**Background**

A rental firm lends robots to small workshops for a few weeks at a time. They load machines, pack and hold parts for inspection, with people working beside them. Between hires the units are carried about, bolted down by strangers, knocked and wiped clean. The firm needs a six-axis collaborative robot arm that runs from the control box it already owns.

**Goals**

- Carry 5 kg, gripper included, at 900 mm from the shoulder axis.
- Turn at 120°/s or more at base, shoulder and elbow, and at 240°/s or more at the three axes beyond.
- Swing at least 150° each way at the base, 90° each way from upright at the shoulder, and 100° each way from straight at the elbow.
- Turn the tool without end, with two air lines at 6 bar, Ethernet and 24 V reaching it.
- Weigh 18 kg at most, so that one person can set it up.
- Hold its load in any pose when power fails.
- Have no loose cable or hose along the arm.
- Let the firm's own workshop change a failed joint within two hours, without setting a gear.

**Constraints**

- 150 arms a year.
- Works cost of 12,000 euros at most, without the control box.
- Supply from the control box: 48 V, 600 W.
- Protection to IP54.
- Work beside people under ISO 10218-1 and ISO/TS 15066.
- Tool face to ISO 9409-1-50-4-M6.
- The firm's steel benches have four M8 threads on a 104 mm square, and two 5 mm dowels on a 150 mm circle, 10° off the threads' diagonal.

**Design reasoning**

**What the stretched arm asks of each joint**

The worst case is the arm held level. The reach divides into 408 mm of upper arm, 410 mm of forearm and 82 mm of head. At the shoulder the payload alone makes 5 × 9.81 × 0.9 = 44 N m. With estimated link masses, the arm beyond the shoulder adds about 43 N m, which gives 87 N m. The same sum gives about 38 N m at the elbow and 4.5 N m at the wrist. Mass far out counts twice, since every drive carries the drives beyond it.

**Links that pass each other**

The arm has to fold both ways at shoulder and elbow. A fork round each hub would need a second cheek behind the drive, which makes the hub wider. Instead the links lie side by side at their hubs. Column and elbow link stand on one side of a seam, the upper arm on the other. The links then curve back, so that the tool stays in the plane of the base axis.

The upper arm bows 47 mm to one side. Towards the bow the links meet at 111° at the shoulder and 120° at the elbow. Limits just short of that would crush a hand, so travel ends at 90° and 100° each way.

**Three drive sizes for six joints**

Every joint needs a high ratio, little play and a hole through its middle for the lines. A two-stage planetary gear puts its sun wheels where the lines must pass. A strain wave gear of 100 to 1 leaves the middle open.

- Base and shoulder: size 25, rated at 98 N m and 157 N m peak. The motor gives 1.4 N m, or 140 N m at the joint before about 30% gear loss.
- Elbow: size 20, 49 N m rated. It would fail at the shoulder.
- Forearm roll, wrist and tool: size 14, 11 N m rated. It would fail at the elbow.

One size for all would be simpler to stock. But the bought parts of a size 25 drive weigh 1.1 kg more than those of a size 14. Three of them in the outer arm would add 24 N m at the shoulder and bring it to 111 N m, above its rating.

Speed is bounded by the 48 V supply. The large motor's 1.4 N m at 9.2 A crest means 0.10 V s/rad. At 140°/s it turns at 244 rad/s and makes 25 V a phase, of the 48/√3 = 28 V available.

The gear cup is screwed to a crossed roller bearing by eight M4 screws on a 30 mm circle. At 157 N m each must hold 157/(8 × 0.015) = 1.3 kN by friction. With about 6 kN of preload and plain steel faces at 0.15, that is 0.9 kN, and the joint slips. A diamond-coated shim at 0.5 holds 3 kN.

Spring-applied brakes sit on the motor shafts, where 1.5, 0.7 and 0.3 N m become 150, 70 and 30 N m at the joints.

**Lines through the middle, and a tool that never unwinds**

Hoses outside would snag, so everything runs through the joints. A thin aluminium tube turns with each output and shields the lines from the fast rotor. It leaves 18 mm clear in the large drives and 12 mm in the small ones. PTFE liners reduce this to 11.1 mm at forearm roll and wrist, where the twisting lines lie closest to the wall. Two 3 mm air tubes and a 3.5 mm network cable lie side by side, 9.6 mm wide, with the supply and bus cores on top.

No twisting hose survives an endless axis. There the air passes a two-way rotary union round a 12 mm spindle, and Ethernet and 24 V pass a slip ring capsule in the spindle's end.

The supply runs from drive board to drive board, with two contacts a pole, of 6.5 A or more each, in every plug for 12 A.

**Hollow castings for 150 arms a year**

The links are closed, curved shells with precise seats inside. Carbon laminate would be lighter, but needs lay-up by hand and metal rings bonded in at every seat. Milling the upper arm would start from a 25 kg block (526 × 159 × 110 mm), and no cutter could hollow it in one piece. Die casting needs costly tools, and steel cores can't leave such a shape.

So the links are sand cast in A356 round one core each, with rings and webs cast in and 1.5 mm left for milling. This asks for draft, eased ridges and even walls: 3.6 mm in column, elbow link and forearm, 4.6 mm in the upper arm, 3.4 mm in the head and 5 mm in the foot. Where the upper arm is flattest beyond its cover, about 112 × 53 mm, 157 N m gives some 7 MPa from the shoulder's drive and 11 MPa sideways from the base's. Strength doesn't set the wall; casting and stiffness do.

Covers are printed in PA12 powder, which needs no tools for their curved faces. Drive housings are turned from 6061, rotor shafts from 42CrMo4.

**Joints that change as one unit**

Each drive is a complete module with motor, gear, brake, encoders and board, built and run in on the bench. It slides into its link on a pilot, a spring pin clocks it, and its zero is stored on its board.

The modules go into column, elbow link and head first, and the lines are threaded as they go in. Then foot, upper arm, elbow link, forearm and head are joined in turn. Couplings behind the elbow's rear cap and under a hatch in the forearm part the lines, so the arm separates without rewiring.

**Seams, covers and the bench**

The links turn 0.8 mm apart. In each seam a 2 mm foam ring, squeezed to 1.4 mm, presses a PTFE ring on the turning face. Covers seal on O-rings or foam gaskets.

The sole has no gasket, so the bench alone wouldn't keep dust and water out of the foot. A round PA12 plate, pushed into a 114 mm seat in the cast floor, closes it from below. A suction cup pulls the plate out again, to reach the base's screws.

The foot takes four M8 × 20 screws with 9.9 mm of thread in the bench. The shoulder's peak of 157 N m puts about 157/(2 × 0.104) = 755 N on each of two screws.

**Check against the brief**

- 5 kg at 900 mm: met on paper; 87 of 98 N m at the shoulder, the tightest joint. Each 100 mm by which the load's centre lies beyond the flange adds 4.9 N m, so the wrist reaches its 11 N m at about 130 mm. The shoulder's gear is rated for 67 N m over its full life, so at a steady 87 N m it lasts (67/87)³ = 46% of that; its life in the firm's work has to be worked out and tested.
- Speed: met on paper; 140°/s at base and shoulder, 180°/s at the elbow, 270°/s beyond. Full speed at full torque is to be tested, as only 3 V is left for the large motor's resistance.
- Travel: met; base 170° each way, shoulder 90° and elbow 100°, no more than the brief asks, for the sake of people's hands. Only the controller limits it, as no joint has a mechanical stop.
- Endless tool with air, Ethernet and 24 V: met in layout; the union at 6 bar, and the lines that twist in the other bores, are to be tested.
- 18 kg: met on paper, at 16.3 kg; the first arm is to be weighed, as thick castings could use up the 1.7 kg left.
- Holding without power: met on paper; the shoulder's 150 N m against 87 is the tightest.
- No outside lines: met; all run inside from the foot's connector plate to the tool flange.
- Joint change in two hours: to be tested. No gear is set, but at every joint except the tool's the air, network and bus lines have to be drawn out of the old module and threaded through the new one. The tool's slip ring takes its network cable with it, out through the wrist's module. For the base joint the arm must also come off its bench, and the floor plate out of the foot, since the foot's inner screws are reached from below.
- Cost: not costed; quotes have to be summed against the 12,000 euros before release. Sand castings, printed covers, three shared drive sizes and sensing torque by motor current serve it.
- 48 V, 600 W: met only while the controller holds the arm to 12 A, 576 W. Base, shoulder and elbow at rated torque and top speed together give out 633 W, and with the gear loss would draw over 900 W. The firm has yet to say whether its control box has the CAN bus, two stop lines, 12 A fuse and brake chopper that the arm needs.
- IP54: to be tested, also after the knocks and wiping between hires. Open below, the foot would miss it; its floor plate seals on a 2 mm O-ring squeezed to 1.6 mm, or by 20%, whatever the bench is like.
- Work beside people: missed until the brakes can be opened with the motors dead and the safety limits have a second channel, both of which must come before release; the rest is to be tested. Gear friction hides light touches from current sensing. Near people the controller caps speed, and the motor current beyond what load and motion need, at what contact measurements allow, which slows the work. Travel ends some 20° before the links would meet. They would do so some 120 mm from the axis, where 20° leaves 2 × 120 × sin 10° = 42 mm, short of the 100 mm that ISO 13854 asks for a hand. So near people shoulder and elbow creep over the last 30°, which start with 2 × 120 × sin 25° = 101 mm left. Creeping doesn't free a caught hand, so a blocked joint backs off by itself. The limits on speed, force and travel must be safety functions to PL d, category 3, under ISO 10218-1; with one controller to a drive board, a second channel for them has to be worked out.
- Tool face and bench pattern: met; four M6 threads on a 50 mm circle, with a 63 mm spigot, 31.5 mm recess and 6 mm pin hole, and four 9 mm holes on the 104 mm square, with two 5 mm pin holes on a 150 mm circle, 10° off its diagonal.

One more trade-off: to push a braked shoulder aside takes 150/0.9 = 167 N at the flange, before gear friction and weight. Someone pinned can't count on that, so before release the arm needs a battery that opens one brake at a time while a button is held, with the motors dead, and even after a stop, which now cuts off the brakes too; a helper then carries up to 87/0.9 = 97 N. The model doesn't have this battery yet. A way from it to each brake, past the switches that the stop opens, has to be worked out: the bus's eight contacts are all taken, four by the supply, two by the stop lines and two by CAN.

design.py (build123d, millimetres) builds the pieces and their assembly, and ends with product, the parts list, where each made piece names the folder of its shop programs. Its other words: bodies: what moves as one, the first standing still; joins: how the copies of a body hold; joints: a tree, each at 0 in the pose drawn; couples: gears, screws, belts and cables; cables: drawn only; order: each copy with the way it comes from, and how far; show: about six seconds of the product at work; stands: false if it is held, hung or bolted down; mounted: what a wall, door or bench holds; carries: the load of its use; yearly: how many are made in a year; spec: the ratings, loads, sizes and flows of such a product; drives: what moves each axis; tools: tool points with their payload; unit: two parts of one bought reducer or screw. Part 1 of 3:

FILE: design.py
"""Six-axis collaborative arm, 5 kg at 900 mm: hollow links, and three sizes of joint module."""

import functools
import itertools
import math
from collections import defaultdict

from build123d import *


# ---- Axes. A link has its hub's axis along y, at the origin, and runs along +z; the head's tool points to -z.
SHOULDER_Z, UPPER_L, FORE_L, HEAD_L = 315, 408, 410, 82
BASE_SEAM, HUB_SEAM, ROLL_SEAM, WRIST_SEAM = 112, 5, 178, 76  # where each module's flange seats
SEAM = 0.8  # gap between two links
EDGE = 0.4  # chamfer at the links' seams; the mill also breaks the covers' recesses and the foot's sole and pad by this
PAYLOAD = 5  # kg
POSE = {"base": -26, "shoulder": -30, "elbow": 99.4, "forearm roll": 0, "wrist": 110.6, "tool roll": 21}  # from stretched upright
# The tool rolls without end. On the side to which the upper arm bows, the links meet at -111 (shoulder) and -120 (elbow)
# Near people the controller slows shoulder and elbow to a creep for the last 30 degrees, where the links close on each other.
LIMITS = {"base": (-170, 170), "shoulder": (-90, 90), "elbow": (-100, 100), "forearm roll": (-170, 170), "wrist": (-120, 120)}

WALL, UPPER_WALL, HEAD_WALL = 3.6, 4.6, 3.4
HUB_R, COLUMN_R, TUBE_R, NECK_R, HEAD_R = 58, 59, 42.5, 40.5, 42
SEAM_R = {"base": COLUMN_R, "shoulder": HUB_R, "elbow": HUB_R, "forearm roll": TUBE_R, "wrist": NECK_R}
# Rows: z, middle in x, half width, y of the front, of the widest line and of the back, fullness in front and behind (2 is an ellipse)
COLUMN_ROWS = [(24, 0, 59, -63, -41, 0, 4.5, 2), (62, 0, 51, -63, -40, 10, 4.2, 2), (82, 0, 55, -61, -28, 40, 2.6, 2),
               (113, 0, COLUMN_R, -COLUMN_R, 0, COLUMN_R, 2, 2)]
UPPER_ROWS = [(18, 0, 59, 0, 46, 83, 2, 3.5), (70, -20, 56, -26, 46, 80, 3.6, 3), (130, -43, 56, -27, 46, 69, 3.6, 3),
              (UPPER_L / 2, -47, 53, -26, 46, 67, 3.6, 3)]  # mirrored about the middle
ELBOW_ROWS = [(18, 0, 58, -62, -36, 0, 3.2, 2), (69, 0, 44, -59, -31, 10, 3.2, 2), (102, 0, 40, -51, -15, 36, 2.8, 2),
              (132, 0, TUBE_R, -TUBE_R, 0, TUBE_R, 2, 2)]
FORE_ROWS = [(18, 0, 41, 60, 104, 141, 2, 2.8), (70, 0, 35, 30, 92, 126, 2.4, 2.6), (127, 0, 42, -TUBE_R, 40, 83, 2.4, 2.1),
             (180, 0, TUBE_R, -TUBE_R, 0, TUBE_R, 2, 2)]
# Facets that make way for the neighbouring link: z, y
COLUMN_FACET = [(0, -17), (74, -17), (143, 73), (190, 132)]
UPPER_FACET, UPPER_FACET_TURN = [(0, 34), (58, 32), (110, 8), (200, -64)], 14
ELBOW_FACET = [(0, -13), (70, -13), (125, 49), (160, 101)]
FORE_FACET = [(0, 88), (48, 88), (119, 36), (178, -42), (230, -90)]
FACET_CROWN, FORE_FACET_CROWN, DRAFT = 600, 70, 0.028  # radii across a facet; slope of flat sides away from the parting
RIDGE, THROAT, EASE = 13, 18, 24  # how far the rounding reaches at a facet's ridge, at a barrel's root, and along a link

FOOT_R, FOOT_RIM, FOOT_COLLAR, FOOT_WALL = 83.5, 17, 98, 5
BOLT_SQUARE, BOLT_FLOOR, BOLT_HOLE, BOLT_SEAT = 104, 10, 9, 18
BOLT_SCREW, BOLT_GRIP = (8, 20), BOLT_FLOOR - 1.5 + 1.6  # through a spot face and a washer into a steel bench
FOOT_PIN, FOOT_PIN_DEEP, FOOT_PIN_CIRCLE, FOOT_PIN_ANGLE = 5, 6, 150, 55  # two reamed holes for the bench's dowels
POCKET_R, POCKET_ROOT, POCKET_OPEN, POCKET_H = 16, 63.5, 76, 90  # scallops round the mounting screws
FLOOR_D, FLOOR_DEEP, FLOOR_PLAY = 114, 5, 0.2  # the floor plate's seat in the sole, and how far the plate stays off the bench
PLATE_W, PLATE_H, PLATE_T, PLATE_Y, PLATE_Z = 66, 44, 4, 85, 25  # connector plate at the rear
PAD_W, PAD_H, PAD_DRAFT = PLATE_W + 4, PLATE_Z + PLATE_H / 2 + 2, 1.2  # under that plate
PLATE_WINDOW, PLATE_SCREWS, PLATE_GASKET = (52, 32, 5), (58, 36), 2.5
POWER_AT, NETWORK_AT, AIR_AT = (-14, 2), (13, 7), [(4, -10), (20, -10)]  # on the plate

HEAD_BOTTOM, HEAD_TOP, HEAD_SLOPE, HEAD_EDGE, NECK_FILLET = -50, 61, 24, 7, 7
HEAD_MOUTH, HEAD_LEDGE = 71, 7
BUTTON_Y, BUTTON_RISE, BUTTON_D, BUTTON_THREAD, BUTTON_SEAT, BUTTON_DEEP = 48, 16, 26, 16, 40.5, 9
LIGHT_H, LIGHT_SPIGOT, LIGHT_BORE, LIGHT_SEAL, LIGHT_SCREWS, LIGHT_CORD = 7, 4, 56, 60, 77.5, 1
LED_COUNT, LED_CIRCLE, LED_POCKET, LIGHT_BOARD = 12, 63, 4.5, (69.5, 56.5)
INSERT_D, INSERT_L, LIGHT_SLEEVE = 3, 4, (2.2, 3.2)  # brass in the light ring, under all its screws
COLLAR_D, COLLAR_BOTTOM, NOTCH_TOP, PORT_Z, PORT_SPREAD = 82.5, -76, -62, -68.5, 30
TOOL_SPIGOT, TOOL_CIRCLE, TOOL_RECESS, TOOL_RECESS_DEEP, TOOL_PIN = 63, 50, 31.5, 7, 6  # ISO 9409-1-50-4-M6
TOOL_THREAD, TOOL_DRILLED, TOOL_ROOM, PLUG_T = 8, 10.5, 30, 4
PORT_THREADS = {"Air outlet": (6, 0.75, 6), "Tool connector": (8, 1, 5.5)}  # thread, pitch, length
KEYPAD_D, KEYPAD_SEAT, KEYPAD_OPENING, KEYPAD_SCREWS = 67, 3.5, 62, 54.5
KEY_COUNT, KEY_CENTRE_R, KEY_R, KEY_GAP, KEY_H, KEY_HOLLOW, MAT_T, KEYPAD_BOARD, SWITCH_H = 5, 9.5, 25, 1.6, 7, 5, 1, 59, 2.1
MAT_BEAD_W, MAT_BEAD_H, BEZEL_POST = 0.8, 0.3, 3.6
TAB_W, TAB_IN, TAB_OUT, TAB_L, TAB_R, TAB_PLAY = 6, 30, 32.8, 11.5, 1.3, 0.2  # the bezel's tab, which clocks the keypad
TAB_SCREW, TAB_SCREW_Z = (3, 10), 64  # a set screw from the head's rear locks the tab
GASKET_T, GASKET_FITTED, LEDGE_W, LEDGE_T, COVER_GAP, COVER_RIM = 1.5, 1, 3, 3, 0.4, 0.9
COVER_CORD, BEZEL_CORD, SPIGOT_WALL, SPIGOT_BEAD, POST_D = 2, 1.5, 3, 1, 7.5
GLAND, GLAND_W = 0.8, 1.3  # in cords: a still O-ring's height and its groove's width
FOAM_T, SLIDE_T, SEAL_GAP = 2, 0.5, 1.9  # in a turning seam a foam ring presses a PTFE ring, with 40 N at most
STOCK, LEAD, BOARD_T, STANDOFF, PIN_D, PIN_L = 1.5, 0.5, 1.6, 6, 3, 10
CLEAR = {2: 2.4, 2.5: 2.9, 3: 3.4, 4: 4.5}
PITCH = {2: 0.4, 2.5: 0.45, 3: 0.5, 4: 0.7, 5: 0.8, 6: 1}
CAP_HEAD = {2: (3.8, 1.5), 2.5: (4.5, 2), 3: (5.5, 2.5), 4: (7, 3), 8: (13, 6)}  # ISO 4762: head, key
UP, DOWN = (Align.CENTER, Align.CENTER, Align.MIN), (Align.CENTER, Align.CENTER, Align.MAX)


def circle(diameter, count, first=0):
    return [(diameter / 2 * math.cos(a), diameter / 2 * math.sin(a)) for a in (math.radians(first + 360 * k / count) for k in range(count))]


class Rear:
    """What sits behind a motor: rotor bearings, brake, encoders and drive board. All of it is"""

    def __init__(self, name, **sizes):
        self.__dict__.update(sizes, name=name)
        self.shaft_end, self.shaft_bore, self.hub_seat = self.journal - 2, self.tube + 0.6, self.tube + 2.4
        self.shaft_top, self.across_flats = HUB_TOP - self.seal[1] - 0.8, self.shaft_end - 2 * self.flat
        self.lead_turn = self.board_d / 2 - self.wire / 2  # the motor's leads rise past the board's flat, within its circle
        self.brake_holes, self.board_holes = circle(self.brake_circle, 3), circle(self.brake_circle, 4, 45)


HUB_TOP, HUB_GRIP, TUBE_TOP, RING_FACE, READ_GAP, POLE = 2.6, 2.5, 4, 4.6, 0.4, 1.5  # heights over the brake; the encoders' gap and pole length
LARGE = Rear("large", tube=20, journal=30, ball_d=42, ball_w=7, wave=2, flat=1, clip=(26.6, 1.5, 4.7, 3.2), brake_d=68, brake_h=13,
             brake_circle=61, brake_screw=(3, 16), brake_notch=27.5, disc_d=53, seal=(26, 4), fast_ring=(40, 52), slow_ring=34, board_d=74,
             board_hole=24, board_flat=31.8, motor_ways=10, motor_r=28.5, socket_r=33.5, wire=1.8, strap=(16.5, 22.5))
SMALL = Rear("small", tube=14, journal=20, ball_d=27, ball_w=4, wave=1.2, flat=0.6, clip=(17, 1.2, 3.9, 2.4), brake_d=46, brake_h=10.5,
             brake_circle=40, brake_screw=(2.5, 12), brake_notch=18.5, disc_d=34, seal=(20, 3), fast_ring=(26, 33), slow_ring=24.5, board_d=53,
             board_hole=16, board_flat=23.2, motor_ways=8, motor_r=19.5, socket_r=23.5, wire=1.4, strap=(9, 12.5))
SOCKETS = {"link": 0, "motor": 90, "bore": 180}  # round a drive board
READ_ANGLES = (300,), (0, 180)  # of the motor's read head and the joint's two
BOARD_SCREW = (2.5, 5)  # in a standoff, it ends short of the thread's floor
BUS_WAYS, SOCKET_DEEP, SOCKET_H, PLUG_OUT, LEAD_HOLE = 8, 7.6, 2.4, 2, 6  # sockets: Molex Pico-Lock, 2 mm
STRAP_H, STRAP_GAP, STRAP_GRIP, STRAP_FOOT, STRAP_LEG = 5.5, 1.8, 2.4, 5.6, 4  # the clamp on the bus
BUS_NOTCH, BUS_NOTCH_OUT = 16, 2  # in the elbow link's rings, which a plugged bus passes: its width, and its centre beyond the socket


class Module:
    """A joint module, named by its gear's size. z runs from the output face to the drive board. All of it is"""

    def __init__(self, size, rear, **sizes):
        self.__dict__.update(sizes, size=size, rear=rear)
        self.body_d, self.flange_t, self.lip = self.gear_d + 5, 4.5, 1.2
        self.mount_circle = self.body_d + self.mount_screw[0] + 4
        self.flange_d = self.mount_circle + 2 * self.mount_screw[0] + 2 * (self.mount_screw[0] == 3)
        self.out_d, self.pilot_d = self.out_circle + 2 * self.out_thread + 1, rear.tube + 3
        self.main_top = self.out_t + self.main_w
        self.cup_z = self.main_top + 1
        self.spline_z = self.cup_z + self.cup_l
        self.plate_z = self.spline_z + self.spline_w
        self.gear_seat, self.gear_pocket = self.plate_z + self.plate_t - self.gear_screw[0], 2 * self.gear_screw[0]  # for the gear screws' heads
        self.open_pockets = self.gear_circle + self.gear_pocket >= self.gear_d
        self.split = self.mount - 6  # between the flanges of gear housing and motor housing
        self.front_ball = self.plate_z + max(self.lip, self.plate_t - rear.ball_w)
        self.stack_z = self.plate_z + self.plate_t + self.lip + self.coil
        self.stack_top = self.stack_z + self.stack
        self.rear_ball = self.stack_top + 2.7
        self.wall_z = self.stack_top + self.coil + self.lip
        self.back = self.rear_ball + rear.ball_w + rear.wave + self.lip
        self.brake_top = self.back + rear.brake_h
        self.board_z = self.brake_top + STANDOFF
        self.board_top = self.board_z + BOARD_T
        self.gear_holes, self.cup_holes = circle(self.gear_circle, self.gear_count), circle(self.cup_circle, self.cup_count, self.cup_first)
        self.out_holes, self.out_pin = circle(self.out_circle, self.out_count, 180 / self.out_count), circle(self.out_circle, 1, 180)
        self.mount_holes = circle(self.mount_circle, self.mount_count, 180 / self.mount_count)
        self.join_holes = circle(self.mount_circle, self.mount_count // 2, 360 / self.mount_count)
        self.mount_pin, self.lead_hole = circle(self.mount_circle, 1, 720 / self.mount_count), circle(2 * self.lead_r, 1, SOCKETS["motor"])


M25 = Module(25, LARGE, gear_d=85, teeth_d=63.5, spline_w=10, cup_l=21.8, boss_d=40, boss_t=5, gear_circle=75, gear_count=12, gear_screw=(4, 45),
             cup_circle=30, cup_count=8, cup_first=0, cup_screw=(4, 16), out_t=4.5, out_circle=48, out_count=12, out_thread=4, main_w=11,
             roller_circle=61, roller=4.5, plate_t=7, stack=13, coil=5.5, gap_d=63, magnet_bore=51, rim=2.2, lead_r=34, mount=56, mount_count=8,
             mount_screw=(4, 20), ring_t=9, seal_w=3, motor_nm=1.4, brake="large", brake_nm=1.5, rated=98, peak=157, gear_nm=(67, 108))
M20 = Module(20, LARGE, gear_d=70, teeth_d=50.8, spline_w=7.5, cup_l=21.3, boss_d=32, boss_t=4, gear_circle=62, gear_count=12, gear_screw=(3, 40),
             cup_circle=26.2, cup_count=8, cup_first=0, cup_screw=(3, 12), out_t=4.5, out_circle=39, out_count=8, out_thread=4, main_w=10,
             roller_circle=51, roller=3.6, plate_t=6, stack=10, coil=5, gap_d=51, magnet_bore=40, rim=2, lead_r=30.5, mount=52, mount_count=8,
             mount_screw=(4, 20), ring_t=9, seal_w=3, motor_nm=0.75, brake="medium", brake_nm=0.7, rated=49, peak=82, gear_nm=(40, 49))
M14 = Module(14, SMALL, gear_d=50, teeth_d=35.56, spline_w=6, cup_l=18.5, boss_d=23, boss_t=3, gear_circle=44, gear_count=6, gear_screw=(3, 35),
             cup_circle=18.6, cup_count=12, cup_first=15, cup_screw=(2, 8), out_t=3.5, out_circle=24, out_count=6, out_thread=3, main_w=9,
             roller_circle=34, roller=3.2, plate_t=5.5, stack=8, coil=4, gap_d=35, magnet_bore=26, rim=1.6, lead_r=21.3, mount=46, mount_count=6,
             mount_screw=(3, 16), ring_t=6.5, seal_w=2.5, motor_nm=0.25, brake="small", brake_nm=0.3, rated=11, peak=28, gear_nm=(7.8, 11))
RATIO, CLAMP_T, SHIM_T, PILOT_H, MOUTH_EDGE = 100, 2, 0.15, 3, 0.4
FLAT_PLAY = 0.25  # off a rotor shaft's flats: the brake disc floats in it, and the wave generator's bond fills it
X, Y, Z = Vector(1, 0, 0), Vector(0, 1, 0), Vector(0, 0, 1)
FORE_END, COLUMN_END, TOOL_OUT = FORE_L - ROLL_SEAM, SHOULDER_Z - BASE_SEAM, HEAD_BOTTOM - LIGHT_H - SEAL_GAP
# Each axis: its module, the link that holds the housing and the module's place in it, the link on the output and the place in that
AXES = {
    "base": (M25, "column", Plane((0, 0, COLUMN_END + M25.mount), -Y, -Z), "foot", Plane((0, 0, BASE_SEAM - M25.mount), Y, Z)),
    "shoulder": (M25, "column", Plane((0, HUB_SEAM + M25.mount, 0), Z, -Y), "upper arm", Plane((0, HUB_SEAM + M25.mount, 0), Z, -Y)),
    "elbow": (M20, "elbow link", Plane((0, HUB_SEAM + M20.mount, 0), Z, -Y), "upper arm", Plane((0, HUB_SEAM + M20.mount, UPPER_L), -Z, -Y)),
    "forearm roll": (M14, "elbow link", Plane((0, 0, ROLL_SEAM + M14.mount), -Y, -Z), "forearm", Plane((0, 0, FORE_END - M14.mount), Y, Z)),
    "wrist": (M14, "head", Plane((0, WRIST_SEAM + M14.mount, 0), Z, -Y), "forearm", Plane((0, WRIST_SEAM + M14.mount, 0), Z, -Y)),
    "tool roll": (M14, "head", Plane((0, 0, TOOL_OUT), X, Z).rotated((0, 0, 150)), "flange",
                  Plane((0, 0, TOOL_OUT), X, Z).rotated((0, 0, PORT_SPREAD))),
}
# The web that each output is screwed to: its thickness, and the screws' length
WEBS = {"base": (8.5, 20), "shoulder": (7, 16), "elbow": (7, 16), "forearm roll": (6.5, 16), "wrist": (6.5, 16), "tool roll": (4, 16)}
WINDOW_L, WINDOW_W, WINDOW_OFF = 60, 18, 1.5  # in a web, for the lines
KEYPAD = Plane((0, 0, HEAD_TOP), X, Z).rotated((HEAD_SLOPE, 0, 0)).offset(-KEYPAD_SEAT)
BUTTON = Plane((0, BUTTON_Y, 0), Y, X).rotated((0, -BUTTON_RISE, 0)).offset(BUTTON_SEAT)
PLATE = Plane((0, PLATE_Y, PLATE_Z), -X, Y)
TAB_SEAT = Plane((0, HEAD_R, TAB_SCREW_Z), X, Y)
HATCH_SLANT = 50
# Each cover: its link, its seat, its radius, and the axis whose web takes its screws (None: it is pushed in, on an O-ring)
COVERS = {
    "Shoulder cap": ("column", Plane((0, -58, 0), Z, -Y), 45, None),
    "Lower rear cap": ("upper arm", Plane((0, 77, 0), Z, Y), 39, "shoulder"),
    "Upper rear cap": ("upper arm", Plane((0, 77, UPPER_L), -Z, Y), 39, "elbow"),
    "Wrist cap": ("forearm", Plane((0, 132, 0), Z, Y), 30.5, "wrist"),
    "Hatch": ("forearm", Plane((0, 4.5, 155), -Z, -Y).rotated((HATCH_SLANT, 0, 0)), 32, None),
}


# ---- Sculpted skins. A link's shape is a function that says how far outside it a point lies; sections through it are lofted.
def blend(a, b, reach):
    """Two bodies as one, with a fillet between them."""
    near = max(reach - abs(a - b), 0)
    return min(a, b) - (near**3 / (6 * reach**2) if near else 0)


def trim(a, b, reach):
    """What two bodies share, with a rounded ridge."""
    return -blend(-a, -b, reach)


def along(rows, z):
    """The row at z: straight from one row to the next, eased at each."""
    values, slopes = rows[0][1:], [0] * len(rows[0][1:])
    for row, after in zip(rows, [*rows[1:], None]):
        if z < row[0] - EASE:
            break
        past = trim(z - row[0], 0, EASE)
        turned = [(b - a) / (after[0] - row[0]) for a, b in zip(row[1:], after[1:])] if after else [0] * len(slopes)
        values, slopes = [v + (new - old) * past for v, new, old in zip(values, turned, slopes)], turned
    return values


def draft(off):
    return DRAFT * (math.hypot(off, 2) - 2)


def limb(rows, x, y, z, pull="x"):
    """A body through its rows; behind the hub's axis it ends as a round puck."""
    middle, half, front, widest, back, full_front, full_back = along(rows, max(z, 0))
    deep, n = (widest - front, full_front) if y < widest else (back - widest, full_back)
    u = (math.hypot(x - middle, min(z, 0)) + draft(y - widest) * (pull == "y")) / half + 1e-6
    v = (abs(y - widest) + draft(x) * min(n - 2, 1) * (pull == "x")) / deep
    size = (u**n + v**n) ** (1 / n)
    return (size - 1) / math.hypot((u / size) ** (n - 1) / half, (v / size) ** (n - 1) / deep)


def facet(line, y, z):
    """All that lies in front of a side view's line."""
    here, ahead = along(line, z)[0], along(line, z + 1)[0]
    return (y - here) / math.hypot(1, ahead - here)


def with_barrel(body, rows, x, y, z, radius, seam):
    """The body with a barrel that runs from the puck's widest line out to the seam."""
    out, t = math.hypot(x, z), min((y - rows[0][4]) / (seam - rows[0][4]), 1)
    across, beyond = out - rows[0][2] - (radius - rows[0][2]) * max(t, 0) + 8, -t * abs(seam - rows[0][4])
    barrel = math.hypot(max(across, 0), max(beyond, 0)) + min(max(across, beyond), 0) - 8
    return blend(body, barrel, (2 + THROAT * max(z / (out + 1e-6), 0) ** 2) * (1 - max(t, 0) ** 3) * min(out / radius, 1))


def column_shape(x, y, z):
    body = trim(limb(COLUMN_ROWS, x, y, z), x * x / (2 * FACET_CROWN) + draft(x) + facet(COLUMN_FACET, y, z), RIDGE)
    return with_barrel(body, COLUMN_ROWS, x, y, z, HUB_R, HUB_SEAM)


def upper_arm_shape(x, y, z):
    z, turn = min(z, UPPER_L - z), math.radians(UPPER_FACET_TURN)
    rows = [*UPPER_ROWS, (UPPER_L - UPPER_ROWS[-2][0], *UPPER_ROWS[-2][1:])]
    body = trim(limb(rows, x, y, z, "y"), -facet(UPPER_FACET, y, z * math.cos(turn) - x * math.sin(turn)), RIDGE)
    return with_barrel(body, rows, x, y, z, HUB_R, HUB_SEAM + SEAM)


def elbow_link_shape(x, y, z):
    body = trim(limb(ELBOW_ROWS, x, y, z), x * x / (2 * FACET_CROWN) + draft(x) + facet(ELBOW_FACET, y, z), RIDGE)
    return with_barrel(body, ELBOW_ROWS, x, y, z, HUB_R, HUB_SEAM)


def forearm_shape(x, y, z):
    body = trim(limb(FORE_ROWS, x, y, z), x * x / (2 * FORE_FACET_CROWN) - facet(FORE_FACET, y, z), RIDGE)
    return with_barrel(body, FORE_ROWS, x, y, z, NECK_R, WRIST_SEAM + SEAM)


def stations(seam, throat, way, end, fan=32, step=6):
    """Section planes as (y, z, angle): they fan round the throat from the hub's seam, then run along the link."""
    count = round((end - throat) / step)
    past = [trim(k - fan, 0, 6) for k in range(fan + count + 1)]
    return [(seam, throat + (end - throat) * on / count, -90 + way * 90 * (k - on) / fan) for k, on in enumerate(past)]


HALF_ARM = stations(HUB_SEAM + SEAM, HUB_R + 8, 1, UPPER_L / 2, 28, 8)
SKINS = {
    "column": (column_shape, stations(HUB_SEAM, HUB_R + 8, -1, COLUMN_END)),
    "upper arm": (upper_arm_shape, HALF_ARM + [(y, UPPER_L - z, -angle) for y, z, angle in HALF_ARM[-2::-1]]),
    "elbow link": (elbow_link_shape, stations(HUB_SEAM, HUB_R + 8, -1, ROLL_SEAM)),
    "forearm": (forearm_shape, stations(WRIST_SEAM + SEAM, NECK_R + 7, 1, FORE_END - SEAM)),
}


def reach_out(shape, start, way, wall, far=40.0):
    """How far it is from a point inside to the skin, less the wall."""
    low, high = 0, 400
    outside = lambda t: shape(*(p + t * w for p, w in zip(start, way))) + wall
    for _ in range(40):
        if abs(off := outside(far)) < 1e-4:
            break
        low, high = (far, high) if off < 0 else (low, far)
        slope = (outside(far + 0.01) - off) / 0.01
        far = far - off / slope if slope > 0.05 and low < far - off / slope < high else min((low + high) / 2, low + 20)
    return far


def skin_section(shape, y, z, angle, wall, count=48):
    way = (0, math.cos(math.radians(angle)), math.sin(math.radians(angle)))
    middle = min(((x, y + s * way[1], z + s * way[2]) for s in range(-90 if abs(way[2]) < 0.05 else 10, 150, 10) for x in (0, -30)),
                 key=lambda p: shape(*p))
    halves, points, far = {}, [], 40.0
    for axis in ((1, 0, 0), way) * 3:
        a, b = (reach_out(shape, middle, [side * w for w in axis], wall) for side in (1, -1))
        middle, halves[axis] = [m + (a - b) / 2 * w for m, w in zip(middle, axis)], (a + b) / 2
    for v, u in circle(2, count):
        ray = Vector(halves[1, 0, 0] * u, *(halves[way] * v * w for w in way[1:])).normalized()
        far = reach_out(shape, middle, tuple(ray), wall, far)
        points.append(Vector(*middle) + ray * far)
    run = lambda i: (points[(i + 1) % count] - points[i - 1]) * (2 / 3) - (points[(i + 2) % count] - points[i - 2]) / 12
    part = count // 4
    return Wire([Edge.make_spline((points + points[:1])[i:i + part + 1], [run(i), run((i + part) % count)], parameters=list(range(part + 1)),
                                  scale=False) for i in range(0, count, part)])


@functools.cache
def skin(link, wall=0):
    """A link's outer body; with a wall, the room inside it."""
    shape, planes = SKINS[link]
    return Solid.make_loft([skin_section(shape, *plane, wall) for plane in planes])


# ---- Plain features
def broken(corners):
    """A turned outline's points (d, z); a third number chamfers that corner."""
    points = []
    for k, (d, z, *size) in enumerate(corners):
        for near in (corners[k - 1], corners[(k + 1) % len(corners)]) if size else ():
            share = size[0] / math.hypot((near[0] - d) / 2, near[1] - z)
            points.append((d + (near[0] - d) * share, z + (near[1] - z) * share))
        points += [] if size else [(d, z)]
    return points


def half_section(corners):
    with BuildSketch(Plane.XZ) as sketch:
        Polygon(*[(d / 2, z) for d, z in broken(corners)], align=None)
    return sketch.sketch


def band(bore, outside, low, high, edge=0):
    """The outline of a plain ring."""
    return [(d, z, edge) if edge and d else (d, z) for d, z in ((bore, low), (outside, low), (outside, high), (bore, high))]


def turned(corners):
    with BuildPart() as part:
        revolve(half_section(corners), Axis.Z)
    return part.part


def holes(spots, d, low=-20, high=130):
    """Cuts holes along z in the piece that is being built."""
    with Locations(*[(x, y, low) for x, y in spots]):
        Cylinder(d / 2, high - low, align=UP, mode=Mode.SUBTRACT)


def pins(spots, d, low, high):
    return [Solid.make_cylinder(d / 2, high - low, Plane((x, y, low))) for x, y in spots]


def placed(plane, solids):
    return [plane.location * solid for solid in solids]


def slab(outline, low, high):
    with BuildPart() as part:
        extrude(Pos(0, 0, low) * outline, high - low, dir=Z)
    return part.part


def rounded(w, h, r):
    with BuildSketch() as sketch:
        RectangleRounded(w, h, r)
    return sketch.sketch


def two_flats(d, across):
    with BuildSketch() as sketch:
        Circle(d / 2)
        Rectangle(2 * d, across, mode=Mode.INTERSECT)
    return sketch.sketch


# ---- Links. Seats are given in the module's own axes.
def ring_seat(m):
    """Machined where a housing seats: pilot bore, tapped ring, pin hole."""
    top = m.mount + m.ring_t + 0.5
    bore = turned([(0, m.mount - 1), (m.body_d + 2 * LEAD + 2, m.mount - 1), (m.body_d, m.mount + LEAD), (m.body_d, top), (0, top)])
    return [bore, *pins(m.mount_holes, m.mount_screw[0], m.mount - 1, top), *pins(m.mount_pin, PIN_D, m.mount - 1, top)]


def bus_notch(m):
    return circle(2 * (m.rear.socket_r + BUS_NOTCH_OUT), 1, SOCKETS["link"])


def seal_seat(m):
    """Diameter and floor of the recess for a seam's two rings."""
    return m.flange_d + 2 * m.seal_w + 0.6, m.mount - SEAL_GAP


def web_pad(m, axis):
    """Diameter of the spot face behind a web; under a rear cap it takes the cap's posts too."""
    return max([m.out_d] + [2 * (radius - LEDGE_W) - 1 for _, _, radius, held in COVERS.values() if held == axis])


def web_rear(axis):
    """The back of a web as it is cast."""
    return -WEBS[axis][0] - STOCK


def cap_posts(radius):
    return circle(2 * (radius - LEDGE_W) - POST_D - 2, 3, 60)


def web_seat(axis):
    """Machined where an output seats: seal recess, rim bore, both faces of the web, pilot, screw and pin holes."""
    m, (seal_d, floor) = AXES[axis][0], seal_seat(AXES[axis][0])
    rim = turned([(0, m.mount + 1), (seal_d, m.mount + 1), (seal_d, floor), (m.flange_d + 1, floor), (m.flange_d + 1, m.split - m.flange_t - 1),
                  (0, m.split - m.flange_t - 1)])
    thick, pad, rear = WEBS[axis][0], web_pad(m, axis), web_rear(axis) - 0.5
    web = turned([(0, STOCK + 1), (m.out_d + 6, STOCK + 1), (m.out_d + 6, 0), (m.pilot_d, 0, LEAD), (m.pilot_d, -thick), (pad, -thick),
                  (pad, rear), (0, rear)])
    posts = [pin for _, _, radius, held in COVERS.values() if held == axis for pin in pins(cap_posts(radius), 3, -thick - 1, 0)]
    return [rim, web, *pins(m.out_holes, CLEAR[m.out_thread], -thick - 1, 1), *pins(m.out_pin, PIN_D, -thick - 1, 1), *posts]


def cast_ring(m, outside):
    bore, top = m.body_d - 2 * STOCK - 1, m.mount + m.ring_t
    return turned([(bore, m.mount - 1), (outside, m.mount - 1), (outside, top + 8), (outside - 16, top), (bore, top)])


def cast_web(axis, outside):
    """A driven link's rim, and its web with a raised pad; behind a cap, a window lets the lines out into the link."""
    m = AXES[axis][0]
    bore, rear = m.pilot_d - 2 * STOCK - 1, web_rear(axis)
    with BuildPart() as web:
        revolve(half_section([(bore, rear), (outside, rear), (outside, -1), (m.out_d + 5, -1), (m.out_d + 1, STOCK), (bore, STOCK)]), Axis.Z)
        if any(held == axis for *_, held in COVERS.values()):
            with BuildSketch(Plane.XY.offset(rear - 1)):
                with Locations((m.out_d / 2 + WINDOW_OFF + WINDOW_L / 2, 0)):
                    SlotOverall(WINDOW_L, WINDOW_W)
            extrude(amount=STOCK + 2 - rear, mode=Mode.SUBTRACT)
    rim = 4.5 if axis == "elbow" else 7  # the widest rim is the thinnest
    return [web.part, turned(band(m.flange_d + 1 - 2 * STOCK, outside, m.mount - rim, m.mount + 1))]


def egg(radius, grow=0):
    """The hatch's outline, anticlockwise, as arcs (centre, radius, from angle, to angle)."""
    return [((0, 0), radius + grow, 90, 270), ((0, radius), 2 * radius + grow, 270, 315), ((radius, 0), (2 - math.sqrt(2)) * radius + grow, -45, 45),
            ((0, -radius), 2 * radius + grow, 45, 90)]


def cover_outline(cover, grow=0):
    radius = COVERS[cover][2]
    with BuildSketch() as sketch:
        if cover == "Hatch":
            with BuildLine():
                for centre, r, first, last in egg(radius, grow):
                    CenterArc(centre, r, first, last - first)
            make_face()
        else:
            Circle(radius + grow)
    return sketch.sketch


def cover_prism(cover, grow, low, high=20):
    return COVERS[cover][1].location * slab(cover_outline(cover, grow), low, high)


def link_core(link, room, outside):
    """The room in a link as it is cast, round its rings, webs and the ledges of its covers."""
    with BuildPart() as core:
        add(room)
        for axis, (m, holder, seat, driven, face) in AXES.items():
            if holder == link:
                add(seat.location * cast_ring(m, outside[axis]), mode=Mode.SUBTRACT)
            if driven == link:
                add(placed(face, cast_web(axis, outside[axis])), mode=Mode.SUBTRACT)
        for cover in (c for c in COVERS if COVERS[c][0] == link):
            add(cover_prism(cover, 3, -LEDGE_T) - cover_prism(cover, -LEDGE_W - STOCK, -LEDGE_T - 1, 21), mode=Mode.SUBTRACT)
    return core.part


@functools.cache
def sculpted_core(link):
    return link_core(link, skin(link, UPPER_WALL if link == "upper arm" else WALL), {axis: 2 * r + 4 for axis, r in SEAM_R.items()})


def rim_chamfer(r, z, out):
    """What comes off the outer edge of an end face at z, which looks up (out is 1) or down (-1)."""
    return turned([(2 * (r - EDGE - 1), z + out), (2 * r + 2, z + out), (2 * r + 2, z - out * (EDGE + 1))])


def machine_seats(link):
    """Cuts the seats of modules and covers in the link that is being built."""
    for axis, (m, holder, seat, driven, face) in AXES.items():
        if holder == link:
            add(placed(seat, ring_seat(m)), mode=Mode.SUBTRACT)
        if holder == link == "elbow link":
            add(placed(seat, pins(bus_notch(m), BUS_NOTCH, m.mount - 1, m.mount + m.ring_t + 0.5)), mode=Mode.SUBTRACT)
        if driven == link:
            add(placed(face, web_seat(axis)), mode=Mode.SUBTRACT)
        if axis in SEAM_R and link in (holder, driven):
            frame, z, out = (seat, m.mount, -1) if holder == link else (face, m.mount - SEAM, 1)
            add(frame.location * rim_chamfer(SEAM_R[axis], z, out), mode=Mode.SUBTRACT)
    for cover in (c for c in COVERS if COVERS[c][0] == link):
        add(cover_prism(cover, 0, 0) + cover_prism(cover, -LEDGE_W, -LEDGE_T - 0.5, 1), mode=Mode.SUBTRACT)
        if not COVERS[cover][3]:  # lead-in for the O-ring
            mouth = extrude(Pos(0, 0, -LEAD) * cover_outline(cover, -LEDGE_W), 2 * LEAD, dir=Z, taper=-45, mode=Mode.PRIVATE)
            add(COVERS[cover][1].location * mouth, mode=Mode.SUBTRACT)


def sculpted_link(link):
    with BuildPart() as part:
        add(skin(link))
        add(sculpted_core(link), mode=Mode.SUBTRACT)
        machine_seats(link)
    return part.part


def make_column():
    return sculpted_link("column")


def make_upper_arm():
    return sculpted_link("upper arm")


def make_elbow_link():
    return sculpted_link("elbow link")


def make_forearm():
    return sculpted_link("forearm")


BOLTS, FOOT_PINS = circle(BOLT_SQUARE * math.sqrt(2), 4, 45), circle(FOOT_PIN_CIRCLE, 2, FOOT_PIN_ANGLE)
PLATE_HOLES = [(a * PLATE_SCREWS[0] / 2, b * PLATE_SCREWS[1] / 2) for a, b in ((1, 1), (-1, 1), (-1, -1), (1, -1))]


def foot_body(wall=0):
    """Rim, cone and collar, with four scallops and the pad for the connector plate; with a wall, the room inside."""
    top, lean = BASE_SEAM - SEAM, math.tan(math.radians(1.5))
    with BuildPart() as body:
        with BuildSketch(Plane.XZ) as side:
            Polygon((0, 0), (FOOT_R - wall, 0), (FOOT_R - wall - FOOT_RIM * lean, FOOT_RIM),
                    (COLUMN_R - wall + (top - FOOT_COLLAR) * lean, FOOT_COLLAR), (COLUMN_R - wall, top), (0, top), align=None)
            fillet(side.vertices().filter_by_position(Axis.Y, 1, top - 1), 25)
        revolve(axis=Axis.Z)
        if not wall:
            with BuildSketch():
                with Locations((0, PLATE_Y - 20)):
                    RectangleRounded(PAD_W, 40 + 2 * STOCK + 2.4, 3)
            extrude(amount=PAD_H, taper=PAD_DRAFT)
        half = math.radians(POCKET_OPEN / 2)
        tip = POCKET_ROOT + POCKET_R - (POCKET_R + wall) / math.sin(half)
        with BuildSketch(Plane.XY.offset(-1 if wall else BOLT_FLOOR), mode=Mode.PRIVATE) as scallop:
            Polygon((tip, 0), (tip + 45, -45 * math.tan(half)), (tip + 45, 45 * math.tan(half)), align=None)
            fillet(scallop.vertices().sort_by(Axis.X)[0], POCKET_R + wall)
        with PolarLocations(0, 4, 45):
            add(extrude(scallop.sketch, POCKET_H + 10, taper=-1.2, mode=Mode.PRIVATE), mode=Mode.SUBTRACT)
    return body.part


def foot_core():
    with BuildPart() as core:
        add(link_core("foot", foot_body(FOOT_WALL), {"base": 2 * FOOT_R}))
        with Locations(PLATE):
            Box(PLATE_W + 2, PLATE_H + 8, 12, align=DOWN, mode=Mode.SUBTRACT)  # backs the pad
        bore, rim, top = FLOOR_D - 2 * LEDGE_W - 2 * STOCK, FLOOR_D + 2 * FOOT_WALL, FLOOR_DEEP + LEDGE_T  # of the floor, round its plate
        add(turned([(bore, -1), (2 * FOOT_R, -1), (2 * FOOT_R, FOOT_WALL), (rim, FOOT_WALL), (rim, top), (bore, top)]), mode=Mode.SUBTRACT)
    return core.part


def plate_window(grow=0):
    w, h, r = PLATE_WINDOW
    return w + 2 * grow, h + 2 * grow, r + grow


def make_foot():
    """Its floor plate closes it from below."""
    with BuildPart() as foot:
        add(foot_body())
        add(foot_core(), mode=Mode.SUBTRACT)
        machine_seats("foot")
        holes(BOLTS, BOLT_HOLE, 0, BOLT_FLOOR)
        holes(BOLTS, BOLT_SEAT, BOLT_FLOOR - STOCK, BOLT_FLOOR + 1)
        holes(FOOT_PINS, FOOT_PIN, 0, FOOT_PIN_DEEP)
        mouth, room, top = FLOOR_D + 2 * LEAD + 2, FLOOR_D - 2 * LEDGE_W, FLOOR_DEEP + LEDGE_T + 0.5
        add(turned([(0, -1), (mouth, -1), (FLOOR_D, LEAD), (FLOOR_D, FLOOR_DEEP), (room, FLOOR_DEEP), (room, top), (0, top)]),
            mode=Mode.SUBTRACT)
        with Locations(PLATE):
            Box(2 * PLATE_W, 2 * PLATE_H, 5, align=UP, mode=Mode.SUBTRACT)
        add(placed(PLATE, [slab(rounded(*PLATE_WINDOW), -22, 1), slab(rounded(*plate_window(PLATE_GASKET)), -GASKET_FITTED, 1),
                           *pins(PLATE_HOLES, 3, -8, 1), *pins(PLATE_HOLES, 2.5, -10, 1)]), mode=Mode.SUBTRACT)
    return foot.part


FLOOR_RING_Z = (FLOOR_PLAY + FLOOR_DEEP) / 2


def make_floor_plate():
    """It is pushed in from below, on an O-ring; a suction cup pulls it out again."""
    out, groove, half = FLOOR_D - 2 * COVER_GAP, FLOOR_D - 2 * GLAND * COVER_CORD, GLAND_W * COVER_CORD / 2
    return turned([(0, FLOOR_PLAY), (out, FLOOR_PLAY, 0.3), (out, FLOOR_RING_Z - half), (groove, FLOOR_RING_Z - half),
                   (groove, FLOOR_RING_Z + half), (out, FLOOR_RING_Z + half), (out, FLOOR_DEEP, 0.3), (0, FLOOR_DEEP)])


PLATE_PORTS = [(POWER_AT, 20, 1.5), (NETWORK_AT, 16, 1.5), *((at, 10, 1) for at in AIR_AT)]  # place, thread, pitch


def make_connector_plate():
    with BuildPart() as plate:
        extrude(rounded(PLATE_W, PLATE_H, 4), PLATE_T)
        holes(PLATE_HOLES, CLEAR[3])
        for at, thread, _ in PLATE_PORTS:
            holes([at], thread)
    return plate.part


def make_plate_gasket():
    with BuildPart() as gasket:
        extrude(rounded(*plate_window(PLATE_GASKET - 0.2)), GASKET_T)
        extrude(rounded(*PLATE_WINDOW), GASKET_T, mode=Mode.SUBTRACT)
    return gasket.part


def head_body(wall=0):
    with BuildPart() as body:
        with Locations((0, 0, HEAD_BOTTOM)):
            Cylinder(HEAD_R - wall, 2 * HEAD_L, align=UP)
        split(bisect_by=KEYPAD.offset(KEYPAD_SEAT - wall), keep=Keep.BOTTOM)
        fillet(body.faces().sort_by(Axis.Z)[-1].edges(), HEAD_EDGE - wall)
        with BuildSketch(Plane.XZ):
            Circle(NECK_R - wall)
        extrude(amount=-WRIST_SEAM)
        if not wall:
            fillet([e for e in body.edges() if e.geom_type == GeomType.BSPLINE and e.bounding_box().max.Z < NECK_R + 1], NECK_FILLET)
            with Locations(BUTTON.offset(STOCK)):
                Cone(BUTTON_D / 2 + 4, BUTTON_D / 2 + 1, 7, align=DOWN)
    return body.part


LIGHT_HOLES, LIGHT_BOARD_HOLES = circle(LIGHT_SCREWS, 3, 30), circle(LED_CIRCLE, 3, 15)
LIGHT_THREAD, LIGHT_DRILLED, MOUTH_SEAL_D, BEZEL_LEAD = 4.8, 5.8, HEAD_MOUTH + 2 * GLAND_W * LIGHT_CORD, 0.4


def head_core():
    m, seat = AXES["tool roll"][0], AXES["tool roll"][2]
    with BuildPart() as core:
        add(head_body(HEAD_WALL))
        add(AXES["wrist"][2].location * cast_ring(m, 2 * NECK_R + 4), mode=Mode.SUBTRACT)
        ring = seat.location * turned(band(m.body_d - 2 * STOCK - 1, 2 * HEAD_R + 20, m.mount - STOCK, m.mount + m.ring_t))
        add(ring.split(Plane.XZ.offset(-m.mount_circle / 2)), mode=Mode.SUBTRACT)  # the lines pass on the neck's side
        add(turned(band(HEAD_MOUTH - 2 * STOCK, 2 * HEAD_R, HEAD_BOTTOM - 1, HEAD_BOTTOM + HEAD_LEDGE)), mode=Mode.SUBTRACT)
        add(KEYPAD.location * turned(band(KEYPAD_OPENING - 2 * STOCK, 3 * HEAD_R, -LEDGE_T, 10)), mode=Mode.SUBTRACT)
        with Locations(BUTTON):
            Cylinder(BUTTON_THREAD / 2 + 4, BUTTON_DEEP - 2, align=DOWN, mode=Mode.SUBTRACT)
    return core.part


def tab_outline(play=0, start=TAB_IN):
    with BuildSketch() as tab:
        with Locations((0, start)):
            Rectangle(TAB_W + 2 * play, TAB_OUT + play - start, align=(Align.CENTER, Align.MIN))
        fillet(tab.vertices().group_by(Axis.Y)[-1], TAB_R + play)
    return tab.sketch


def make_head():
    m = AXES["tool roll"][0]
    with BuildPart() as head:
        add(head_body())
        add(head_core(), mode=Mode.SUBTRACT)
        machine_seats("head")
        add(rim_chamfer(HEAD_R, HEAD_BOTTOM, -1), mode=Mode.SUBTRACT)
        holes([(0, 0)], HEAD_MOUTH, HEAD_BOTTOM, TOOL_OUT + m.mount)
        holes([(0, 0)], MOUTH_SEAL_D, HEAD_BOTTOM, HEAD_BOTTOM + GLAND * LIGHT_CORD)
        holes(LIGHT_HOLES, 2, HEAD_BOTTOM, HEAD_BOTTOM + LIGHT_THREAD)
        holes(LIGHT_HOLES, 1.6, HEAD_BOTTOM, HEAD_BOTTOM + LIGHT_DRILLED)
        add(KEYPAD.location * turned([(0, KEYPAD_SEAT + BEZEL_LEAD), (KEYPAD_D + 4 * BEZEL_LEAD, KEYPAD_SEAT + BEZEL_LEAD),
                                      (KEYPAD_D, KEYPAD_SEAT - BEZEL_LEAD), (KEYPAD_D, 0), (KEYPAD_OPENING, 0), (KEYPAD_OPENING, -LEDGE_T - 0.5),
                                      (0, -LEDGE_T - 0.5)]), mode=Mode.SUBTRACT)
        add(BUTTON.location * turned([(0, 5), (BUTTON_D + 6, 5), (BUTTON_D + 6, 0), (BUTTON_THREAD, 0), (BUTTON_THREAD, -BUTTON_DEEP),
                                      (0, -BUTTON_DEEP)]), mode=Mode.SUBTRACT)
        add(KEYPAD.location * slab(tab_outline(TAB_PLAY), -LEDGE_T - 0.5, 0), mode=Mode.SUBTRACT)
        add(placed(TAB_SEAT, pins([(0, 0)], TAB_SCREW[0], -HEAD_WALL - 1, 1)), mode=Mode.SUBTRACT)
    return head.part


# ---- Covers, cut from the skin; each is built in its link's axes
CAP_SCREW = (3, 10)
CAP_SCREW_Z = -1.5 - CAP_SCREW[1]  # from the web's face to under a rear cap's screw heads; their tips stay inside the web


def cover_spigot(name):
    """It hangs through the opening, with the O-ring's groove between the cover and a bead."""
    groove = GLAND_W * COVER_CORD
    with BuildPart() as spigot:
        add(cover_prism(name, -LEDGE_W - GLAND * COVER_CORD, -groove, 0))
        add(cover_prism(name, -LEDGE_W - 0.3, -groove - SPIGOT_BEAD, -groove))
        add(cover_prism(name, -LEDGE_W - SPIGOT_WALL, -10), mode=Mode.SUBTRACT)
    return spigot.part


def cover(name):
    link, seat, radius, axis = COVERS[name]
    shape = SKINS[link][0]
    height = lambda x, y: reach_out(shape, tuple(seat.from_local_coords((x, y, -8))), tuple(seat.z_dir), 0, 12) - 8  # of the skin over the seat
    with BuildPart() as part:
        add(skin(link))
        add(cover_prism(name, -COVER_GAP, 0), mode=Mode.INTERSECT)
        if name == "Hatch":
            add(skin(link, WALL) & cover_prism(name, -LEDGE_W - SPIGOT_WALL - 0.5, -1), mode=Mode.SUBTRACT)
        else:
            flat, hollow = max(height(radius * 0.6, 0) - 3, 1.2), 2 * (radius - LEDGE_W - (2 if axis else SPIGOT_WALL + 0.5))
            add(seat.location * turned([(0, 0), (hollow, 0), (hollow, GASKET_FITTED), (radius * 1.1, flat), (0, flat)]), mode=Mode.SUBTRACT)
        if axis:
            add(cover_prism(name, -COVER_GAP - COVER_RIM, -1, GASKET_FITTED), mode=Mode.SUBTRACT)  # the rim seats on the ledge, round the gasket
            face = AXES[axis][4]
            top = face.to_local_coords(seat.origin).Z - GASKET_FITTED - 1.5
            add(placed(face, pins(cap_posts(radius), POST_D, top, -WEBS[axis][0])))
            add(placed(face, [*pins(cap_posts(radius), CLEAR[3], top, 0), *pins(cap_posts(radius), 5.8, top - 10, CAP_SCREW_Z)]), mode=Mode.SUBTRACT)
        else:
            add(cover_spigot(name))
    return part.part


def make_shoulder_cap():
    return cover("Shoulder cap")


def make_lower_rear_cap():
    return cover("Lower rear cap")


def make_upper_rear_cap():
    return cover("Upper rear cap")


def make_wrist_cap():
    return cover("Wrist cap")


def make_hatch():
    return cover("Hatch")


GASKET_EDGES = -COVER_GAP - COVER_RIM - 0.1, -LEDGE_W  # from the recess's wall


def make_gasket(name):
    with BuildPart() as gasket:
        extrude(cover_outline(name, GASKET_EDGES[0]), GASKET_T, dir=Z)
        extrude(cover_outline(name, GASKET_EDGES[1]), GASKET_T, dir=Z, mode=Mode.SUBTRACT)
    return gasket.part


def make_cover_ring(name):
    """A pushed-in cover's O-ring, as it lies stretched in its groove."""
    middle = -LEDGE_W - GLAND * COVER_CORD / 2
    if name != "Hatch":
        return make_o_ring(2 * (COVERS[name][2] + middle) - COVER_CORD, COVER_CORD)
    with BuildPart() as ring:
        for centre, r, first, last in egg(COVERS[name][2], middle):
            with BuildSketch(Plane((*centre, 0), X.rotate(Axis.Z, first), -Y.rotate(Axis.Z, first))):
                with Locations((r, 0)):
                    Circle(COVER_CORD / 2)
            revolve(axis=Axis((*centre, 0), Z), revolution_arc=last - first)
    return ring.part


# ---- Keypad, on its seat
KEYPAD_HOLES = circle(KEYPAD_SCREWS, 3, 30)
BEZEL_GROOVE, BEZEL_RING_Z = KEYPAD_D - 2 * GLAND * BEZEL_CORD, KEYPAD_SEAT / 2
KEYS = [(0, 0), *circle(KEY_CENTRE_R + KEY_GAP + KEY_R, KEY_COUNT, -90)]


def make_keypad_bezel():
    with BuildPart() as bezel:
        with BuildSketch(Plane.XZ):
            with BuildLine():
                rim = Polyline((KEY_R + 0.4, KEYPAD_SEAT + 2.4), (KEY_R + 0.4, 0), (KEYPAD_D / 2 - COVER_GAP, 0),
                               (KEYPAD_D / 2 - COVER_GAP, KEYPAD_SEAT))
                RadiusArc(rim @ 1, rim @ 0, -25)
            make_face()
        revolve(axis=Axis.Z)
        half = GLAND_W * BEZEL_CORD / 2
        revolve(half_section(band(BEZEL_GROOVE, KEYPAD_D, BEZEL_RING_Z - half, BEZEL_RING_Z + half)), Axis.Z, mode=Mode.SUBTRACT)
        add(pins(KEYPAD_HOLES, BEZEL_POST, -MAT_T, 0))  # the board is screwed to these, through the mat
        holes(KEYPAD_HOLES, 1.7, -MAT_T, 4.5)
        extrude(tab_outline(), -TAB_L)
        add(KEYPAD.location.inverse() * placed(TAB_SEAT, pins([(0, 0)], CLEAR[TAB_SCREW[0]], -TAB_SCREW[1] - 3, 0))[0], mode=Mode.SUBTRACT)
    return bezel.part


def key_outlines(less=0):
    with BuildSketch() as keys:
        Circle(KEY_R - less)
        Circle(KEY_CENTRE_R + KEY_GAP + less, mode=Mode.SUBTRACT)
        with PolarLocations(KEY_R / 2, KEY_COUNT, 90):
            Rectangle(KEY_R + 2, KEY_GAP + 2 * less, mode=Mode.SUBTRACT)
        fillet(keys.vertices(), 2.5 - less)
        Circle(KEY_CENTRE_R - less)
    return keys.sketch


def make_keypad():
    with BuildPart() as mat:
        extrude(key_outlines(), KEY_H + 2)
        with Locations((0, 0, KEY_H + 1.2 - 160)):
            Sphere(160, rotation=(90, 0, 0), mode=Mode.INTERSECT)
        Cylinder(KEYPAD_BOARD / 2, MAT_T, align=DOWN)
        extrude(Pos(0, 0, -MAT_T) * key_outlines(1), MAT_T + KEY_HOLLOW, mode=Mode.SUBTRACT)
        add(pins(KEYS, 4, SWITCH_H - MAT_T + 0.1, KEY_HOLLOW))  # posts over the switches
        revolve(half_section(band(KEYPAD_SCREWS - MAT_BEAD_W, KEYPAD_SCREWS + MAT_BEAD_W, 0, MAT_BEAD_H)), Axis.Z)  # seals on the bezel
        holes(KEYPAD_HOLES, BEZEL_POST - 0.2)  # tight on the bezel's posts
    return mat.part


def bare_board(outside, hole, screws, screw_hole):
    with BuildPart() as board:
        revolve(half_section(band(hole, outside, 0, BOARD_T)), Axis.Z)
        holes(screws, screw_hole)
    return board.part


def make_keypad_board():
    return bare_board(KEYPAD_BOARD, 0, KEYPAD_HOLES, 2.4)


def make_light_board():
    return bare_board(*LIGHT_BOARD, LIGHT_BOARD_HOLES, 2.2)


def make_drive_board(rear):
    with BuildPart() as board:
        add(bare_board(rear.board_d, rear.board_hole, rear.board_holes, 2.7))
        split(bisect_by=Plane.XZ.offset(-rear.board_flat))
    return board.part


def clamp_legs(r):
    """What a cable clamp stands on: a leg from each of two screws, along the plug's side to the bar."""
    (x, y), (near, far), inner = r.board_holes[1], r.strap, BUS_WAYS + 1.3
    with BuildSketch() as legs:
        with Locations((x, y)):
            Circle(STRAP_FOOT / 2)
        with Locations((x + STRAP_FOOT / 2, inner)):
            Rectangle(STRAP_LEG, y - inner, align=(Align.MAX, Align.MIN))
        with Locations((-near, inner)):
            Rectangle(far - near, y - STRAP_FOOT / 2 - 0.3 - inner, align=(Align.MAX, Align.MIN))
        mirror(about=Plane.XZ)
    return legs.sketch


def make_cable_clamp(r):
    """It bridges two of a drive board's screws, and presses the bus onto the board between its plug and the bore."""
    feet, (near, far) = r.board_holes[1:3], r.strap
    with BuildPart() as clamp:
        extrude(clamp_legs(r), STRAP_GRIP, dir=Z)
        with Locations((-far, 0, STRAP_GAP)):
            Box(far - near, 2 * feet[0][1] - STRAP_FOOT - 0.6, STRAP_H - STRAP_GAP, align=(Align.MIN, Align.CENTER, Align.MIN))
        holes(feet, CLEAR[2.5])
    return clamp.part


def make_seal_ring(bore, width):
    """Drawn at its free thickness, into the face that it grips."""
    return turned(band(bore, bore + 2 * width, 0, FOAM_T))


def slide_ring_sizes(bore, width):
    return bore + 0.3, bore + 2 * width + 0.3


def make_slide_ring(bore, width):
    return turned(band(*slide_ring_sizes(bore, width), 0, SLIDE_T))


# ---- Light ring and tool flange, in the head's axes
LIGHT_BOTTOM, LIGHT_TOP = HEAD_BOTTOM - LIGHT_H, HEAD_BOTTOM + LIGHT_SPIGOT
LEDS, LED_DEEP, LIGHT_GRIP = circle(LED_CIRCLE, LED_COUNT), 3, 4

COLLAR_TOP, SEAL_FLOOR = LIGHT_BOTTOM - 0.5, TOOL_OUT
FLANGE_SEAL, FLANGE_RECESS = (LIGHT_SEAL, M14.seal_w), LIGHT_SEAL + 2 * M14.seal_w + 0.6
LIGHT_RING = [(LIGHT_BORE, SEAL_FLOOR + 0.3), (LIGHT_SEAL, SEAL_FLOOR + 0.3), (LIGHT_SEAL, LIGHT_BOTTOM), (2 * HEAD_R, LIGHT_BOTTOM, 0.4),
              (2 * HEAD_R, HEAD_BOTTOM), (HEAD_MOUTH - 0.1, HEAD_BOTTOM), (HEAD_MOUTH - 0.1, LIGHT_TOP, LEAD), (LIGHT_BORE, LIGHT_TOP, LEAD)]


def make_light_ring():
    with BuildPart() as ring:
        revolve(half_section(LIGHT_RING), Axis.Z)
        holes(LEDS, LED_POCKET, LIGHT_TOP - LED_DEEP, LIGHT_TOP)
        holes(LIGHT_BOARD_HOLES, INSERT_D, LIGHT_TOP - INSERT_L - 1.5, LIGHT_TOP)
        holes(LIGHT_HOLES, LIGHT_SLEEVE[1] + 0.1, LIGHT_BOTTOM, HEAD_BOTTOM)
        holes(LIGHT_HOLES, 4.2, LIGHT_BOTTOM, HEAD_BOTTOM - LIGHT_GRIP)
    return ring.part


TOOL_WEB = WEBS["tool roll"][0]
TOOL_FLANGE = [(TOOL_RECESS, -HEAD_L, LEAD), (TOOL_SPIGOT - 0.02, -HEAD_L, LEAD), (TOOL_SPIGOT - 0.02, COLLAR_BOTTOM), (COLLAR_D, COLLAR_BOTTOM, 0.6),
               (COLLAR_D, COLLAR_TOP, 0.3), (FLANGE_RECESS, COLLAR_TOP), (FLANGE_RECESS, TOOL_OUT), (M14.pilot_d, TOOL_OUT, LEAD),
               (M14.pilot_d, TOOL_OUT - TOOL_WEB), (TOOL_ROOM, TOOL_OUT - TOOL_WEB),
               (TOOL_ROOM, -HEAD_L + TOOL_RECESS_DEEP, 0.3), (TOOL_RECESS, -HEAD_L + TOOL_RECESS_DEEP)]
TOOL_HOLES, TOOL_PIN_HOLE = circle(TOOL_CIRCLE, 4, 45), circle(TOOL_CIRCLE, 1, 180)
# Each port in the notch: its seat, and what is screwed into it. An outlet grips its air tube itself, so the flange holds no pressure.
TOOL_PORTS = [(Plane((0, 0, PORT_Z), Z, X).rotated((0, 0, angle)).offset(TOOL_SPIGOT / 2 + 0.5), unit)
              for angle, unit in ((-PORT_SPREAD, "Air outlet"), (PORT_SPREAD, "Air outlet"), (0, "Tool connector"))]
PORT_DRILLED, PORT_SEAT = (TOOL_SPIGOT - TOOL_ROOM) / 2 + 2, 12.5  # an outlet's seat takes the socket wrench for its 8 mm hexagon


def make_tool_flange():
    m, face = AXES["tool roll"][0], AXES["tool roll"][4]
    with BuildPart() as flange:
        revolve(half_section(TOOL_FLANGE), Axis.Z)
        with Locations((TOOL_SPIGOT / 2 + 0.5, 0, NOTCH_TOP)):
            Box(20, COLLAR_D, HEAD_L, align=(Align.MIN, Align.CENTER, Align.MAX), mode=Mode.SUBTRACT)
        holes(TOOL_HOLES, 6, -HEAD_L, -HEAD_L + TOOL_THREAD)
        holes(TOOL_HOLES, 5, -HEAD_L, -HEAD_L + TOOL_DRILLED)
        holes(TOOL_PIN_HOLE, TOOL_PIN, -HEAD_L, -HEAD_L + TOOL_THREAD)
        add(placed(face, [*pins(m.out_holes, CLEAR[3], -TOOL_WEB, 0), *pins(m.out_pin, PIN_D, -TOOL_WEB, 0)]), mode=Mode.SUBTRACT)
        for seat, unit in TOOL_PORTS:
            thread, pitch, length = PORT_THREADS[unit]
            add(placed(seat, [*pins([(0, 0)], thread, -length - 1.5 * pitch, 0), *pins([(0, 0)], thread - pitch, -PORT_DRILLED, 0),
                              *(pins([(0, 0)], PORT_SEAT, 0, 12) if unit == "Air outlet" else [])]), mode=Mode.SUBTRACT)
    return flange.part


# ---- The tool roll's rotary union. Its spindle turns with the output tube; its body stands still, with two air ports toward +y.
# The slip ring, a capsule, sits in the spindle's end.
SPINDLE_D, SPINDLE_COLLAR, SPINDLE_GRIP, CHANNEL_D, CHANNEL_W = 12, 14.5, 6, 10.6, 1.4
# The seals, squeezed by 0.2, ride up a lead-in at the spindle's end and at both edges of each channel (ISO 3601-2), polished round at its crest.
SEAL_LEAD_ANGLE, END_LEAD, CHANNEL_LEAD = 20, 0.5, 0.3  # the last two are depths
END_LEAD_L, CHANNEL_LEAD_L = (deep / math.tan(math.radians(SEAL_LEAD_ANGLE)) for deep in (END_LEAD, CHANNEL_LEAD))
AIR_WAY, AIR_WAY_R, AIR_PORT, CHANNEL_PORT, WIRE_WAY = 1.8, 3.3, 1.5, 1.2, 2.4
NIPPLE_THREAD, NIPPLE_TAPPED, NIPPLE_DRILLED, NIPPLE_HEXAGON, NIPPLE_H, BARB_L = 2.5, 3.5, 4.5, 4.5, 2, 4.5
UNION_D, UNION_NOSE, UNION_FLAT, UNION_BOSS, UNION_POST, UNION_SCREWS = 27, 17.5, 12, 15, 15, 20.6
UNION_CORD, UNION_GROOVE, UNION_GROOVE_W, UNION_PITCH, BRACKET_W, BRACKET_T = 1.5, 14.6, 2, 4.8, 20, 1.5
SLIP_D, SLIP_L, SLIP_STUB, SLIP_STUB_L, SLIP_SCREW = 8, 12, 3, 3, (2, 3)
UNION_BORE = SPINDLE_D + 0.2  # the output tube carries the spindle, which touches only the three seals
UNION_END_ROOM = 0.5  # at the spindle's end and at its collar: the body stands on the drive board, the spindle on the output tube
UNION_Z, UNION_TOP = M14.board_top + 1, M14.board_top + UNION_POST
UNION_SEALS = [UNION_Z + 1.9 + k * UNION_PITCH for k in range(3)]
AIR_LEVELS = {-1: UNION_SEALS[0] + UNION_PITCH / 2, 1: UNION_SEALS[1] + UNION_PITCH / 2}  # by the side on which port and passage lie
SPINDLE_Z, SPINDLE_TOP, SLIP_Z = M14.brake_top + RING_FACE - SPINDLE_GRIP, UNION_TOP - 0.3, AIR_LEVELS[1] + 2
BRACKET_TURN, UNION_FACE = 15, Plane((0, UNION_FLAT, 0), X, Y)
UNION_HOLES, UNION_PORTS = circle(UNION_SCREWS, 2, BRACKET_TURN), [(side * AIR_WAY_R, -z) for side, z in AIR_LEVELS.items()]
SLIP_SCREW_SEAT = Plane((0, UNION_BOSS / 2, UNION_TOP + BRACKET_T + 1.9), X, Y)
SPINDLE_WAYS = {side: (0, side * AIR_WAY_R) for side in AIR_LEVELS}
